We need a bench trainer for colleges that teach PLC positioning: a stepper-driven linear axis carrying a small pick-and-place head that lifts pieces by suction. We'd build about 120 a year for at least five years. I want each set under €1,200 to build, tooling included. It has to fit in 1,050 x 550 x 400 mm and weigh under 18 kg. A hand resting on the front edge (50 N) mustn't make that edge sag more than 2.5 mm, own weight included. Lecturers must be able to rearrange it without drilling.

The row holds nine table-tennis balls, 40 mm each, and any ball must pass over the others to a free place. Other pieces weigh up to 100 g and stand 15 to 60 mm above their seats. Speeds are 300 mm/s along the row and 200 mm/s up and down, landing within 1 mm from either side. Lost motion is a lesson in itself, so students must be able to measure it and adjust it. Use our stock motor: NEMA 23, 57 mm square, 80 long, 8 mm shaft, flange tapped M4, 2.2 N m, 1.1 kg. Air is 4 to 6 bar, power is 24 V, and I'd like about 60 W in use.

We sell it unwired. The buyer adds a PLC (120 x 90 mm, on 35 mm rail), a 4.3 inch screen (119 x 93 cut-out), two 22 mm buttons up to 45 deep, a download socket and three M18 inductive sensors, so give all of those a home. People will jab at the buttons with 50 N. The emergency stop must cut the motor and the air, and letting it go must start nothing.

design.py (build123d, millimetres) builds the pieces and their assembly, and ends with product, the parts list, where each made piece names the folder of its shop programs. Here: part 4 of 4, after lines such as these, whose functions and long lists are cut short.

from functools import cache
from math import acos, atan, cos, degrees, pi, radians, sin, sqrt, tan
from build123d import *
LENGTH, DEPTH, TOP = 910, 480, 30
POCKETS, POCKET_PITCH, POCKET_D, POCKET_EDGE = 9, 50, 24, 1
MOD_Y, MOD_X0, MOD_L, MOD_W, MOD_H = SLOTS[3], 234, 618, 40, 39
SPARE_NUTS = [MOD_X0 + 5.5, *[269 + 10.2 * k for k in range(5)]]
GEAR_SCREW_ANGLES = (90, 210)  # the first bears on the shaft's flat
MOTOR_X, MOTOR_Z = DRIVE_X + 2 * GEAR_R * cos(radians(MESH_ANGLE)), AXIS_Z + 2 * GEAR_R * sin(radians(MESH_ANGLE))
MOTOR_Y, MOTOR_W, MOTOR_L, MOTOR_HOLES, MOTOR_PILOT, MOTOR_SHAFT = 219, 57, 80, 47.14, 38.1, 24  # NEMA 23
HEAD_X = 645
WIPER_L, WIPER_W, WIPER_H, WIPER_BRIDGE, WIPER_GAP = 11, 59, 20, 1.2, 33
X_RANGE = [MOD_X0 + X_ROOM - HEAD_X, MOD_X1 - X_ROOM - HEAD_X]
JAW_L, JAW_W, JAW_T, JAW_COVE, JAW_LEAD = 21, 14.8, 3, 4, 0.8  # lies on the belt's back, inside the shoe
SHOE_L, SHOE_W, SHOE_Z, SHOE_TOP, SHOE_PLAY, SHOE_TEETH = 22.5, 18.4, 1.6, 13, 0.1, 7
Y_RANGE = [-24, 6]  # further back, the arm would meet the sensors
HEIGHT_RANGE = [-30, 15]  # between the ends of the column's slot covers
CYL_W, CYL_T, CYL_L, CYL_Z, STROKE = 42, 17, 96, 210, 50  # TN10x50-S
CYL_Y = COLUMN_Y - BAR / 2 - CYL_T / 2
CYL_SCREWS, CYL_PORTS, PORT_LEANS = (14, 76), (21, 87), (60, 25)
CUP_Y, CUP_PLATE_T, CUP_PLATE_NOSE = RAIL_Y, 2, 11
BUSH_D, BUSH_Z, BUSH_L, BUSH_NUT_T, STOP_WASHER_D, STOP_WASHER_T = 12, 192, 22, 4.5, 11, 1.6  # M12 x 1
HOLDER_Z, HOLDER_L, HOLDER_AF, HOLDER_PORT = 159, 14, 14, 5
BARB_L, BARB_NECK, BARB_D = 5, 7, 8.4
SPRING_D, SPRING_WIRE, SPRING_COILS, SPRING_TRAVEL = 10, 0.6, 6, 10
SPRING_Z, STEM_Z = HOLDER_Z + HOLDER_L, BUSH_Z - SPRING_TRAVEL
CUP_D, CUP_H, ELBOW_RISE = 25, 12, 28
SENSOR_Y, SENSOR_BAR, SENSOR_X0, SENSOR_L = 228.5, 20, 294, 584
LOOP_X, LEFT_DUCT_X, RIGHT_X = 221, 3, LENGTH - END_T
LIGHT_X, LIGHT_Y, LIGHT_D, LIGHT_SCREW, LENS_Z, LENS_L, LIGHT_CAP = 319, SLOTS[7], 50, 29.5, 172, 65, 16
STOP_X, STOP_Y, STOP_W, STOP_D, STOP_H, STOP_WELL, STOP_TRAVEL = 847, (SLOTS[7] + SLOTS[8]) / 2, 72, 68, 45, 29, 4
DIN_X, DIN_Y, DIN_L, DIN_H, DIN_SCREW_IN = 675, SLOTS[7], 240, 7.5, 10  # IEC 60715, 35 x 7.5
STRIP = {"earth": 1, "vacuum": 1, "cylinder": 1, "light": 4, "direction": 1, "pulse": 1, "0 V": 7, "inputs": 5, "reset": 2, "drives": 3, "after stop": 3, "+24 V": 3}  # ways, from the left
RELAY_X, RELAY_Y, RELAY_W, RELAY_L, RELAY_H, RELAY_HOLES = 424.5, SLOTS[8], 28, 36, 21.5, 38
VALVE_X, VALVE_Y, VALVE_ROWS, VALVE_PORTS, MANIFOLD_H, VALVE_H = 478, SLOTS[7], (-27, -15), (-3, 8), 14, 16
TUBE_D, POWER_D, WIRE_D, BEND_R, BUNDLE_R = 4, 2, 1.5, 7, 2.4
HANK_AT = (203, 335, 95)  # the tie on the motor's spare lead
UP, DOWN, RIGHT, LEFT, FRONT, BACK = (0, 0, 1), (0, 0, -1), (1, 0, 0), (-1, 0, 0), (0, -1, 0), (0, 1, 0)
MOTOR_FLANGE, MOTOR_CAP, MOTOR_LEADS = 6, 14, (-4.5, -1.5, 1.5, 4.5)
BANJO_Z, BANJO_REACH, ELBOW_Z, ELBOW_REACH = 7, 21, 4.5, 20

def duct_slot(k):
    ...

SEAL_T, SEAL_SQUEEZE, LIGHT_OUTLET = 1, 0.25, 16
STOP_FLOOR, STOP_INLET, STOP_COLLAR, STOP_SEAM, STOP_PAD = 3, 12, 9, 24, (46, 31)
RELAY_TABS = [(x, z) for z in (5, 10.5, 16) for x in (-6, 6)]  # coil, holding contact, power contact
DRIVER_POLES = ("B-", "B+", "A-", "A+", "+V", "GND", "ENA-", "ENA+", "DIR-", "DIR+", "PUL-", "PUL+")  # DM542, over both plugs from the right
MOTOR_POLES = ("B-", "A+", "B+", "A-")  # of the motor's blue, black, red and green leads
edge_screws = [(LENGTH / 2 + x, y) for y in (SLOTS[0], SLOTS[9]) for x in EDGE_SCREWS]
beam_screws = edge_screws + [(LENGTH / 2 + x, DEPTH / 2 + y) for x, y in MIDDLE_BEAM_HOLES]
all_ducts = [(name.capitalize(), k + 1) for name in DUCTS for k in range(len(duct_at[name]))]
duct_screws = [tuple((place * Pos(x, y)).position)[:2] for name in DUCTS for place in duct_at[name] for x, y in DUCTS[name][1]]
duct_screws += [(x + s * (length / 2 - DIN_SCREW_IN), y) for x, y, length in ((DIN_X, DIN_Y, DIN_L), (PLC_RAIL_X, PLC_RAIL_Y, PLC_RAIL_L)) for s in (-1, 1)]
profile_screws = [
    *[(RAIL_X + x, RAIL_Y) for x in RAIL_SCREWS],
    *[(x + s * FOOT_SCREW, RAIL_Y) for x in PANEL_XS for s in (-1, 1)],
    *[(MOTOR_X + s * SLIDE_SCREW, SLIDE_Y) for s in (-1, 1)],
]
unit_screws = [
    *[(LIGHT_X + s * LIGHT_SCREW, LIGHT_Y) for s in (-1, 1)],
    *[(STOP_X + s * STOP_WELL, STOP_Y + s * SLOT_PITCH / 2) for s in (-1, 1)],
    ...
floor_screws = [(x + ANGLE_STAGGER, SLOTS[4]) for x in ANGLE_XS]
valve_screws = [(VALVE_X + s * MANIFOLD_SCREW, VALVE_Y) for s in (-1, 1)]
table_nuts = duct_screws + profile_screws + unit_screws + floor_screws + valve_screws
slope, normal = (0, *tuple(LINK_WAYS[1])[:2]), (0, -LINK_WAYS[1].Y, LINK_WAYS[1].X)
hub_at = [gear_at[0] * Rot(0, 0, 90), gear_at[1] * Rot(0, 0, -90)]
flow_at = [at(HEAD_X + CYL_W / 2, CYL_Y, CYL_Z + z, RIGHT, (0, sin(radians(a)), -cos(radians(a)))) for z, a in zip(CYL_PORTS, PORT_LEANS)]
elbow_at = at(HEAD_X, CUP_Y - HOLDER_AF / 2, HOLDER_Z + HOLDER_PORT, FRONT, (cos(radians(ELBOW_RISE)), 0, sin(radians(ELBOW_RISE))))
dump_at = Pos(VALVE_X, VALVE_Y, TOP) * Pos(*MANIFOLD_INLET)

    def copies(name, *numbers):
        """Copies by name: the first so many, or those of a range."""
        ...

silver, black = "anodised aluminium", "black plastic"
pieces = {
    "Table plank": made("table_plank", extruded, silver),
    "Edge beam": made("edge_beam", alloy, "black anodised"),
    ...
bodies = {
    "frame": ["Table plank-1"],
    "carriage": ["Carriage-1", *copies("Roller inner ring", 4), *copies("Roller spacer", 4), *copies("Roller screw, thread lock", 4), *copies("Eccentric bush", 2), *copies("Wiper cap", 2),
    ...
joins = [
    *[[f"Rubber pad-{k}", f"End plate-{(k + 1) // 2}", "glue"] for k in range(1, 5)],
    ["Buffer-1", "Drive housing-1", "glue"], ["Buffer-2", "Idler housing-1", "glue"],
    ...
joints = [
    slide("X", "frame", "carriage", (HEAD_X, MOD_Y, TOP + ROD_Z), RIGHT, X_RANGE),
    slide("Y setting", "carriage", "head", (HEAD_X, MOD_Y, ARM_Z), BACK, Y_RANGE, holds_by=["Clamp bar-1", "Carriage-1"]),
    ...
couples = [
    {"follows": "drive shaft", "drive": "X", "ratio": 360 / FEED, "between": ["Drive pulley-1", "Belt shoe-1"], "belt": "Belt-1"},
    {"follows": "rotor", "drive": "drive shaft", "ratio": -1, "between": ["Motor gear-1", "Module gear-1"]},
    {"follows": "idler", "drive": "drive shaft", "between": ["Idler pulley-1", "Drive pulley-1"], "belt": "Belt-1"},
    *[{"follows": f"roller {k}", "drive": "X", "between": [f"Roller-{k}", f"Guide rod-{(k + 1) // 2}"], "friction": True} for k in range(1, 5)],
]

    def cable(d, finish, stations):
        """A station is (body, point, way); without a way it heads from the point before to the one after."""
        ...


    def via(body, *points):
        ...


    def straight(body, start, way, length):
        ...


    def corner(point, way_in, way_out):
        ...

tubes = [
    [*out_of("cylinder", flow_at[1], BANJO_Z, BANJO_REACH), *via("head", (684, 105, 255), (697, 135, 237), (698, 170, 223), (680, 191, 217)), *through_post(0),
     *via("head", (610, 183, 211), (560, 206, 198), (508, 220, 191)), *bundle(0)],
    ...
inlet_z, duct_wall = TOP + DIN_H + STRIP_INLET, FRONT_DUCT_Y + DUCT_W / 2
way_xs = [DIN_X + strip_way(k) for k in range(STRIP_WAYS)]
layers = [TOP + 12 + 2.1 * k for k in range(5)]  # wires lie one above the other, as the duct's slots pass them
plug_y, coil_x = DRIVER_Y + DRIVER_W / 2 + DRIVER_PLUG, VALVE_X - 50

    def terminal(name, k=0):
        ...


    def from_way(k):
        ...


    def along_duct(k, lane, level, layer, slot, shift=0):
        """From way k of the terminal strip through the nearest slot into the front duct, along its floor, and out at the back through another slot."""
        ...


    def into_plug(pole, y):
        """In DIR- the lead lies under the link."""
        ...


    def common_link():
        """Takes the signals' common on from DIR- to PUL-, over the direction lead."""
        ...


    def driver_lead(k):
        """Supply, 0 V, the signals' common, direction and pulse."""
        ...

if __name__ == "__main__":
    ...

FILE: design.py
    def light_lead(k):
        inlet = Vector(LIGHT_X + (-1) ** k, LIGHT_Y - LIGHT_D / 2, TOP + LIGHT_OUTLET + 0.85 * (k - 2))
        start = terminal("light", k) if k < STRIP["light"] else terminal("0 V", 2)
        return [*along_duct(start, 2 + k % 2, k // 2, k, 8), ("frame", (LOOP_X + duct_slot(8), duct_wall + 1, layers[k]), BACK), *straight("frame", inlet, BACK, 4)]

    def cylinder_valve_lead(k):
        s, z, y = 0.8 * (2 * k - 1), layers[2 + k], VALVE_Y + VALVE_ROWS[0]
        x = LOOP_X + duct_slot(20) + s
        hairpin = [Vector(p) + Vector(0, 0, s) for p in ((442, 317, 71), (432, 298, 71), (423, 289, 71), (417, 298, 71), (424, 316, 71), (433, 333, 71))]
        return [*along_duct((terminal("cylinder"), terminal("0 V", 1))[k], 7, 1 - k, 2 + k, 20, s), *corner((x, duct_wall + 7, z), BACK, UP), ("frame", (x, duct_wall + 6, 65 + s), (0, -0.4, 1)),
                *via("frame", *hairpin), ("frame", (coil_x + 6 + s, y, TOP + MANIFOLD_H + VALVE_H + 2), DOWN)]

    def vacuum_valve_lead(k):
        z, y = layers[k], VALVE_Y + VALVE_ROWS[1]
        return [*along_duct((terminal("0 V"), terminal("vacuum"))[k], 4, k, k, 17), *corner((LOOP_X + duct_slot(17), y, z + 5), BACK, RIGHT), ("frame", (coil_x, y, z + 5), RIGHT)]

    def dump_valve_lead(k):
        return [*along_duct((terminal("drives", 2), terminal("0 V", 6))[k], 8, k, 3 + k, 26), ("frame", (LOOP_X + duct_slot(26), dump_at.position.Y - 8, layers[3 + k]), BACK)]

    def relay_lead(k):
        """Both ends of the coil, of the holding contact and of the power contact."""
        start = (terminal("0 V", 5), terminal("reset"), terminal("reset", 1), terminal("after stop"), terminal("drives", 1), terminal("after stop", 1))[k]
        (x, z), shift = RELAY_TABS[k], 1.1 * (-1) ** (k + 1)
        low = straight("frame", (LOOP_X + duct_slot(18) + shift, duct_wall + 22, TOP + 5 + 2.1 * (k // 2)), BACK, 15)
        return [*along_duct(start, 5 + k % 2, k // 2, k // 2, 18, shift), ("frame", (LOOP_X + duct_slot(18) + shift, duct_wall + 1, layers[k // 2]), BACK), *low,
                *straight("frame", (RELAY_X + x, RELAY_Y - RELAY_L / 2 - 9, TOP + z), BACK, 5)]

    def motor_lead(k):
        x, top, tie = MOTOR_X + MOTOR_LEADS[k], MOTOR_Z + MOTOR_W / 2 + 1, Vector(HANK_AT)
        shift, lane = Vector(0.8 * (2 * (k // 2) - 1), 0.8 * (-1) ** k, 0), DRIVER_POLES.index(MOTOR_POLES[k])
        hank = [Vector(p) + Vector(5.5 * k, 2 * shift.Y, -2 * k) for p in ((185, 335, 126), (193, 335, 136), (201, 335, 127))]
        return [("frame", (x, MOTOR_Y + MOTOR_L - 6, top), UP), ("frame", (x, MOTOR_Y + MOTOR_L + 0.5, top + 5.5), BACK), ("frame", (x, MOTOR_Y + MOTOR_L + 8, top - 3), DOWN),
                *via("frame", *[Vector(p) + shift * 2 for p in ((206, 311, 76), (203, 322, 62), (202, 333, 74))]), ("frame", tie + shift - Vector(1.6, 0), UP), *via("frame", *hank),
                ("frame", tie + shift + Vector(1.6, 0), DOWN), *via("frame", *[Vector(p) + shift * 2 for p in ((212, 340, 68), (200, 358, 45))], (178 + 1.2 * lane, 396 + 1.2 * lane, 37), (150, 421 + 1.7 * lane, 38)),
                *into_plug(MOTOR_POLES[k], plug_y + 8 + 1.7 * lane)]

    def stop_lead(k):
        """The supply's way takes the inner line."""
        start, s, z = terminal("+24 V", k - 1), 1.05 * (2 * k - 1), TOP + STOP_INLET
        x, y = way_xs[-1] + 27 - s, DIN_Y - 24 + s
        return [*from_way(start), *corner((way_xs[start], y, inlet_z), FRONT, RIGHT), *corner((x, y, z), RIGHT, BACK), *corner((x, STOP_Y + s, z), BACK, RIGHT),
                ("frame", (STOP_X - 10, STOP_Y + s, z), RIGHT)]

    earth_x = DIN_X - DIN_L / 2 + DIN_SCREW_IN
    earth_lead = [*from_way(0), *corner((way_xs[0], DIN_Y - 24, inlet_z), FRONT, LEFT), *corner((earth_x, DIN_Y - 24, inlet_z), LEFT, BACK),
                  *corner((earth_x, DIN_Y, inlet_z), BACK, DOWN), ("frame", (earth_x, DIN_Y, TOP + 3.7), DOWN)]
    red, black_wire, blue, green, yellow = (f"{colour} plastic" for colour in ("#c8202c", "black", "#1f3a78", "#2c9c8c", "#d8c020"))

    # The set is sold unwired, and the user adds supply, fuse, PLC, sensors and the panel's buttons. The leads are drawn run to the terminal strip, as the user wires them
    # The user's leads go to the rear of that strip, whose ways STRIP names; the PLC goes on the free rail. There is no mains on the table. Earth: to the mounting rail and the table.
    # "+24 V" and "0 V": the user's supply of 24 V 5 A, through its 5 A fuse. They feed PLC, screen and sensors, which stay on at a stop. Every load returns to "0 V": all outputs are sourcing (PNP).
    # Stop: "+24 V", the stop button's normally closed contact (10 A), "after stop". The panel's start button joins "after stop" to "reset", the relay's coil (1 W), and so does the relay's first contact, which holds it.
    # "drives": from "after stop" through the relay's second contact (10 A), to the driver and the dump valve (2 W), and to a PLC input, on which the program drops its outputs and homes again.
    # So the stop cuts the motor and vents all air: the cylinder makes no stroke, and the cup lets go. Releasing the mushroom starts nothing until the start button is pressed.
    # Motor: 3 A a phase, halved at rest, from the microstep driver (4.2 A peak), four leads of 0.5 mm2; supply leads 0.75 mm2. "pulse" and "direction" come from the PLC. It has no brake or encoder.
    # Coil A is black and green, coil B red and blue. The driver's inputs are separate optocouplers: "pulse" on PUL+, "direction" on DIR+, "0 V" on DIR- and by a link on PUL-. ENA stays open, which enables it.
    # Valves: 1 W each, at "cylinder" (down with current, up without) and "vacuum". "light": 3 W, red, yellow, green and buzzer. "inputs": home, both limits and two signals from the panel.
    # Air: 4 to 6 bar through the dump valve to the manifold; valve 1 feeds both ends of the cylinder, valve 2 the ejector, which draws on the cup. The sensor holders and the panel are empty.
    cables = [
        *[cable(TUBE_D, black, tube) for tube in tubes],
        *[cable(WIRE_D, colour, motor_lead(k)) for k, colour in enumerate((blue, black_wire, red, green))],
        *[cable(POWER_D, red, driver_lead(k)) for k in range(5)],
        *[cable(POWER_D, red, stop_lead(k)) for k in range(2)],
        *[cable(POWER_D, black_wire, relay_lead(k)) for k in range(len(RELAY_TABS))],
        *[cable(WIRE_D, colour, light_lead(k)) for k, colour in enumerate((red, yellow, green, blue, black_wire))],
        *[cable(WIRE_D, colour, cylinder_valve_lead(k)) for k, colour in enumerate((red, black_wire))],
        *[cable(WIRE_D, colour, vacuum_valve_lead(k)) for k, colour in enumerate((black_wire, red))],
        *[cable(WIRE_D, colour, dump_valve_lead(k)) for k, colour in enumerate((red, black_wire))],
        cable(POWER_D, "#8cb428 plastic", earth_lead),
        cable(WIRE_D, black_wire, common_link()),
    ]

    def put(names, way=UP, travel=60, **more):
        return {"put": [names] if isinstance(names, str) else list(names), "from": list(way), "travel": travel, **more}

    def group(name, *steps):
        return {"group": name, "steps": list(steps)}

    def first(*names):
        return {"put": list(names)}

    def each_side(name, ways, travel=40, n=1):
        return [put(copies(name, k * n + 1, (k + 1) * n), way, travel) for k, way in enumerate(ways)]

    def sleeves(k):
        return put(copies("Rail sleeve", k, k + 1), UP, 30)

    def drop_in(name, x, y):
        """A hammer nut goes down through the slot's mouth, and turns a quarter."""
        return put(name, UP, 15, turn={"at": [x, y, TOP], "axis": list(UP), "angle": 90})

    def nuts(places):
        return [drop_in(f"Table nut-{table_nuts.index(place) + 1}", *place) for place in places]

    def rings(name, k):
        return [f"{name} outer ring-{k}", f"{name} inner ring-{k}"]

    def gear_steps(k, name, way):
        screws = [put(f"Gear set screw, locking patch-{2 * k - 1 + n}", [round(v, 3) for v in Plane(hub_at[k - 1] * Rot(0, 0, a)).x_dir], 25) for n, a in enumerate(GEAR_SCREW_ANGLES)]
        return [group(name.lower(), first(f"{name}-1"), put(f"Gear hub-{k}", BACK)), put(f"@{name.lower()}", way), *screws]

    def into_channel(name, way, reach):
        return {"put": [name], "path": [[reach * way[0], 0, 0], [0, 0, 40]]}

    ends_out = ((1, LEFT), (2, RIGHT))
    order = [
        first("Table plank-1"), put("Table plank-2", BACK),
        *[drop_in(f"Beam nut-{k}", x, y) for k, (x, y) in enumerate(edge_screws, 1)],
        put([*copies("Edge beam", 2), "Middle beam-1"], DOWN), put(copies("Beam screw", len(beam_screws)), DOWN),
        *each_side("End plate", (LEFT, RIGHT)), *each_side("End plate screw", (LEFT, RIGHT), n=3), put(copies("Rubber pad", 4), DOWN),
        put(["Front slot cover-1", *copies("Long slot cover", 2), *copies("Short slot cover", 3)]),
        group("pocket rail", first("Pocket rail-1"), sleeves(1)), *nuts(profile_screws[:2]), put("@pocket rail"), put(copies("Rail screw", 2)),

        group("carriage", first("Carriage-1"), put(copies("Eccentric bush", 2)), put(copies("Roller spacer", 4), DOWN),
              *[put([f"Roller-{k}", f"Roller inner ring-{k}"], DOWN) for k in range(1, 5)], put(copies("Roller screw, thread lock", 4), DOWN),
              put("Sensor flag-1", DOWN), put(copies("Flag screw, thread lock", 2), DOWN),
              *[step for k, out in ends_out for step in (
                  group(f"wiper {k}", first(f"Wiper cap-{k}"), put(f"Felt wiper-{2 * k - 1}", (0, out[0], 0), 12), put(f"Felt wiper-{2 * k}", (0, -out[0], 0), 12)), put(f"@wiper {k}", out))],
              group("arm", first("Arm-1"), put("Arm screw, thread lock-1", FRONT), put(copies("Arm nut", 2), BACK, 100), put("Column-1", UP, 60), put("Column nut-1", UP, 220),
                    put("Gusset-1", BACK), put("Gusset screw-1"), put("Gusset screw-2", BACK), put("Profile cap-3", BACK)),
              put("@arm"), put("Clamp bar-1", DOWN), put(copies("Clamp screw", 2))),
        group("drive end", first("Drive housing-1"), put(rings("Front bearing", 1), BACK), put("Buffer-1", RIGHT)),
        group("shaft", first("Drive shaft-1"), put(rings("Rear bearing", 1), BACK)),
        group("idler end", first("Idler housing-1"), put(copies("Housing strap", 2), DOWN, 25), *each_side("Strap screw, thread lock", (FRONT, BACK), n=2), put("Buffer-2", LEFT)),
        *[group(f"clamp {k}", first(f"Belt clamp-{k}"), put(copies("Clamp pin", 2 * k - 1, 2 * k), (-out[0], 0, 0), 30), put(f"Thrust plate-{k}", (-out[0], 0, 0), 30)) for k, out in ends_out],
        # The belt is an open length. It goes through the body while both ends of that are open, round the pulleys, and into its shoes; then the housings slide over its loops.
        group("module", first("Module body-1"), *each_side("Guide rod", (FRONT, BACK), 15), put(copies("Module nut", 4), RIGHT, MOD_L),
              *[put(c, RIGHT, MOD_L) for c in copies("Spare nut", len(SPARE_NUTS))],
              put("@carriage", RIGHT, 280), put("Drive pulley-1", LEFT), put(["Idler pulley-1", "Idler sleeve-1"], RIGHT),
              *[into_channel(f"Belt shoe-{k}", out, SHOE_L + WIPER_L) for k, out in ends_out], {"put": ["Belt-1"], "in_place": "threaded"},
              put("@drive end", LEFT), put(copies("Housing screw, thread lock", 2), LEFT), put("@shaft", BACK, 80), put("Circlip-1", BACK), put("Pulley set screw, thread lock-1", LEFT),
              put("@idler end", RIGHT), *each_side("Strap set screw", (FRONT, BACK)), put("Idler axle-1", FRONT), put("E-clip-1", LEFT, 20),
              *[step for k, out in ends_out for step in (into_channel(f"@clamp {k}", out, JAW_L + WIPER_L), put(copies("Tension screw", 2 * k - 1, 2 * k), out), put(f"Lock screw-{k}", out))],
              *gear_steps(1, "Module gear", BACK), put(copies("Floor bracket", 4), BACK), put(copies("Bracket screw", 4), BACK)),
        *nuts(floor_screws), put("@module"), put(copies("Floor screw", 4)),

        group("motor", first("Motor slide-1"), sleeves(7), put("Motor bracket-1"), put(copies("Slide screw, thread lock", 4)), put(["Motor stator-1", "Motor rotor-1"], BACK, 110),
              put(copies("Motor screw, thread lock", 4), FRONT), *gear_steps(2, "Motor gear", FRONT)),
        *nuts(profile_screws[6:]), put("@motor"), put(copies("Rail screw", 7, 8)),

        group("post", first("Tube post-1"), put("Post stud, thread lock-1", DOWN)), put("@post"),
        put("Column lower cover-1", FRONT), put("Cylinder bar-1", UP, 130),
        group("cylinder", first("Cylinder body-1", "Cylinder rods-1"), *[put([f"Flow control needle-{k}", f"Flow control banjo-{k}"], RIGHT) for k in (1, 2)],
              put("Cup plate-1", FRONT), put(copies("Cup plate nut", 2), BACK), put(copies("Cup plate screw, thread lock", 2), DOWN)),
        put("@cylinder", FRONT), put(copies("Cylinder screw, locking patch", 2), FRONT),
        group("cup", first("Stem bush-1", "Stem-1", "Cup spring-1"), put("Bush nut-1"), put("Vacuum elbow-1", FRONT), put("Suction cup-1", DOWN)),
        put("@cup", DOWN, 55), {"put": ["Bush nut-2"], "path": [[0, 0, 25], [0, -40, 0]]},
        put("Profile cap-4"), put("Column cap ring-1"), put("Column cap screw-1"),
        *each_side("Column side cover", (LEFT, RIGHT)), *each_side("Arm cover", (LEFT, RIGHT)), put("Column rear cover-1", BACK, 30),
        put("Column upper cover-1", FRONT),

        group("sensor rail", first("Sensor rail-1"), put(copies("Holder nut", 3), RIGHT, SENSOR_L), put(copies("Sensor holder", 3)), put(copies("Holder screw", 3), BACK),
              *each_side("End ring", (LEFT, RIGHT)),
              *[{"put": [f"Ring screw-{k}"], "path": [[s * 13, 0, 0], [0, -30, 0]]} for k, s in ((1, -1), (2, 1))],
              *[step for k in (1, 2) for step in (group(f"cover {k}", first(f"Ring cover-{k}"), put(f"Ring cover insert-{k}", FRONT)), put(f"@cover {k}", BACK))],
              put(copies("Ring cover screw", 2), FRONT)),
        put("@sensor rail"), put(copies("Sensor rail screw", 2)),

        *nuts(duct_screws), *[put(f"{name} duct-{k}") for name, k in all_ducts], put(["Mounting rail-1", "Controller rail-1"]),
        put(copies("Duct screw", len(duct_screws))), put("Terminal strip-1"), *nuts(unit_screws),
        put(["Light stem-1", *copies("Light seal", 2), "Light lens-1", "Light cap-1"]), put(["Stop box-1", "Stop collar-1", "Emergency stop button-1"]),
        put(["Stepper driver-1", *copies("Driver plug", 2)]), put("Stop relay-1"),
        put("Gear guard-1", UP, 100), put("Gauge plate-1"), put(copies("Unit screw", len(unit_screws))),
        group("valves", first("Valve manifold-1", *copies("Solenoid valve", 2)), put("Dump valve-1", RIGHT), put("Blanking plug-1")),
        *nuts(valve_screws), put("@valves"), put(copies("Manifold screw", 2)), put("Ejector-1"),
        {"put": [*copies("Tube tie", 3), "Lead tie-1", "Driver lead tie-1"], "in_place": "tied"},
        *[put(f"{name} duct lid-{k}") for name, k in all_ducts],

        *nuts(profile_screws[2:6]),
        *[step for k in (1, 2) for step in (group(f"leg {k}", first(f"Panel foot-{k}"), sleeves(2 * k + 1), put(f"Panel post-{k}"), put(f"Post screw-{k}", DOWN)), put(f"@leg {k}"))],
        put(copies("Rail screw", 3, 6), UP, 90), put(copies("Mitre link", 2)), put(copies("Panel bar", 2), slope), *each_side("Link screw", (LEFT, RIGHT), n=4),
        put("Panel plate-1", slope, 130), *each_side("Plate screw", (LEFT, RIGHT)), put(copies("Profile cap", 2), slope), *each_side("Panel slot cover", (LEFT, RIGHT)),
    ]

    def socket(place, z, reach):
        return [round(v, 2) for v in (place * Pos(reach - 6, 0, z)).position]

    product = {
        "name": "Linear module stepper training set (Cartesian pick-and-place robot with suction cup)",
        "yearly": 120,
        "pieces": pieces, "bodies": bodies, "joins": joins, "joints": joints, "couples": couples, "cables": cables, "order": order,
        "springs": [{"copy": "Cup spring-1", "from": ["cup", [HEAD_X, CUP_Y, SPRING_Z]], "to": ["rods", [HEAD_X, CUP_Y, BUSH_Z]]}],
        "stops": [
            *[{"joint": "X", "at": x, "between": [f"Wiper cap-{k}", f"Buffer-{k}"]} for k, x in enumerate(X_RANGE, 1)],
            {"joint": "Z", "at": 0, "between": ["Cylinder rods-1", "Cylinder body-1"]}, {"joint": "Z", "at": STROKE, "between": ["Cylinder rods-1", "Cylinder body-1"]},
            {"joint": "cup spring", "at": 0, "between": ["Stem-1", "Stem bush-1"]}, {"joint": "cup spring", "at": SPRING_TRAVEL, "between": ["Stem-1", "Stem bush-1"]},
            *[{"joint": "Y setting", "at": y, "between": [f"Clamp screw-{k}", "Carriage-1"]} for k, y in enumerate(Y_RANGE, 1)],
            *[{"joint": "height setting", "at": z, "between": ["Cylinder bar-1", f"Column {which} cover-1"]} for which, z in zip(("lower", "upper"), HEIGHT_RANGE)],
            {"joint": "stop button", "at": STOP_TRAVEL, "between": ["Emergency stop button-1", "Stop collar-1"]},
        ],
        "drives": [
            {"joint": "X", "by": ["Motor stator-1", "Motor rotor-1"], "rated": 110, "peak": 175, "speed": 300, "brake": False},  # 1.4 N m at 240 rpm and 2.2 at rest, less 5 percent
            {"joint": "Z", "by": ["Cylinder body-1", "Cylinder rods-1"], "rated": 63, "peak": 94, "speed": 200, "brake": False},  # downward at 4 and 6 bar; upward it gives 40 and 60
        ],
        "tools": [{"on": "Suction cup-1", "at": [HEAD_X, CUP_Y, HOLDER_Z - CUP_H], "payload_kg": 0.1}],
        "show": [
            {"move": {"X": -6 * POCKET_PITCH}, "seconds": 1.3}, {"move": {"Z": STROKE}, "seconds": 0.5}, {"move": {"Z": 0}, "seconds": 0.5},
            {"move": {"X": 2 * POCKET_PITCH}, "seconds": 1.7}, {"move": {"Z": STROKE}, "seconds": 0.5}, {"move": {"Z": 0}, "seconds": 0.5},
            {"move": {"X": 0}, "seconds": 0.8},
        ],
        "spec": {
            "size": [LENGTH, DEPTH, None], "grams": 16500, "volts": 24, "watts": 60, "mates": [["Motor bracket-1", "NEMA 23"]],
            "flows": [
                {"of": "air", "bar": 0.6, "in": [HEAD_X, CUP_Y, HOLDER_Z - BARB_L - 1], "out": socket(elbow_at, ELBOW_Z, ELBOW_REACH), "bore": 1.5},  # 0.6 bar under the room's
                *[{"of": "air", "bar": 6, "in": socket(place, BANJO_Z, BANJO_REACH), "out": [HEAD_X + CYL_W / 2 - 7, CYL_Y, CYL_Z + z], "bore": 1.2} for place, z in zip(flow_at, CYL_PORTS)],
            ],
        },
    }
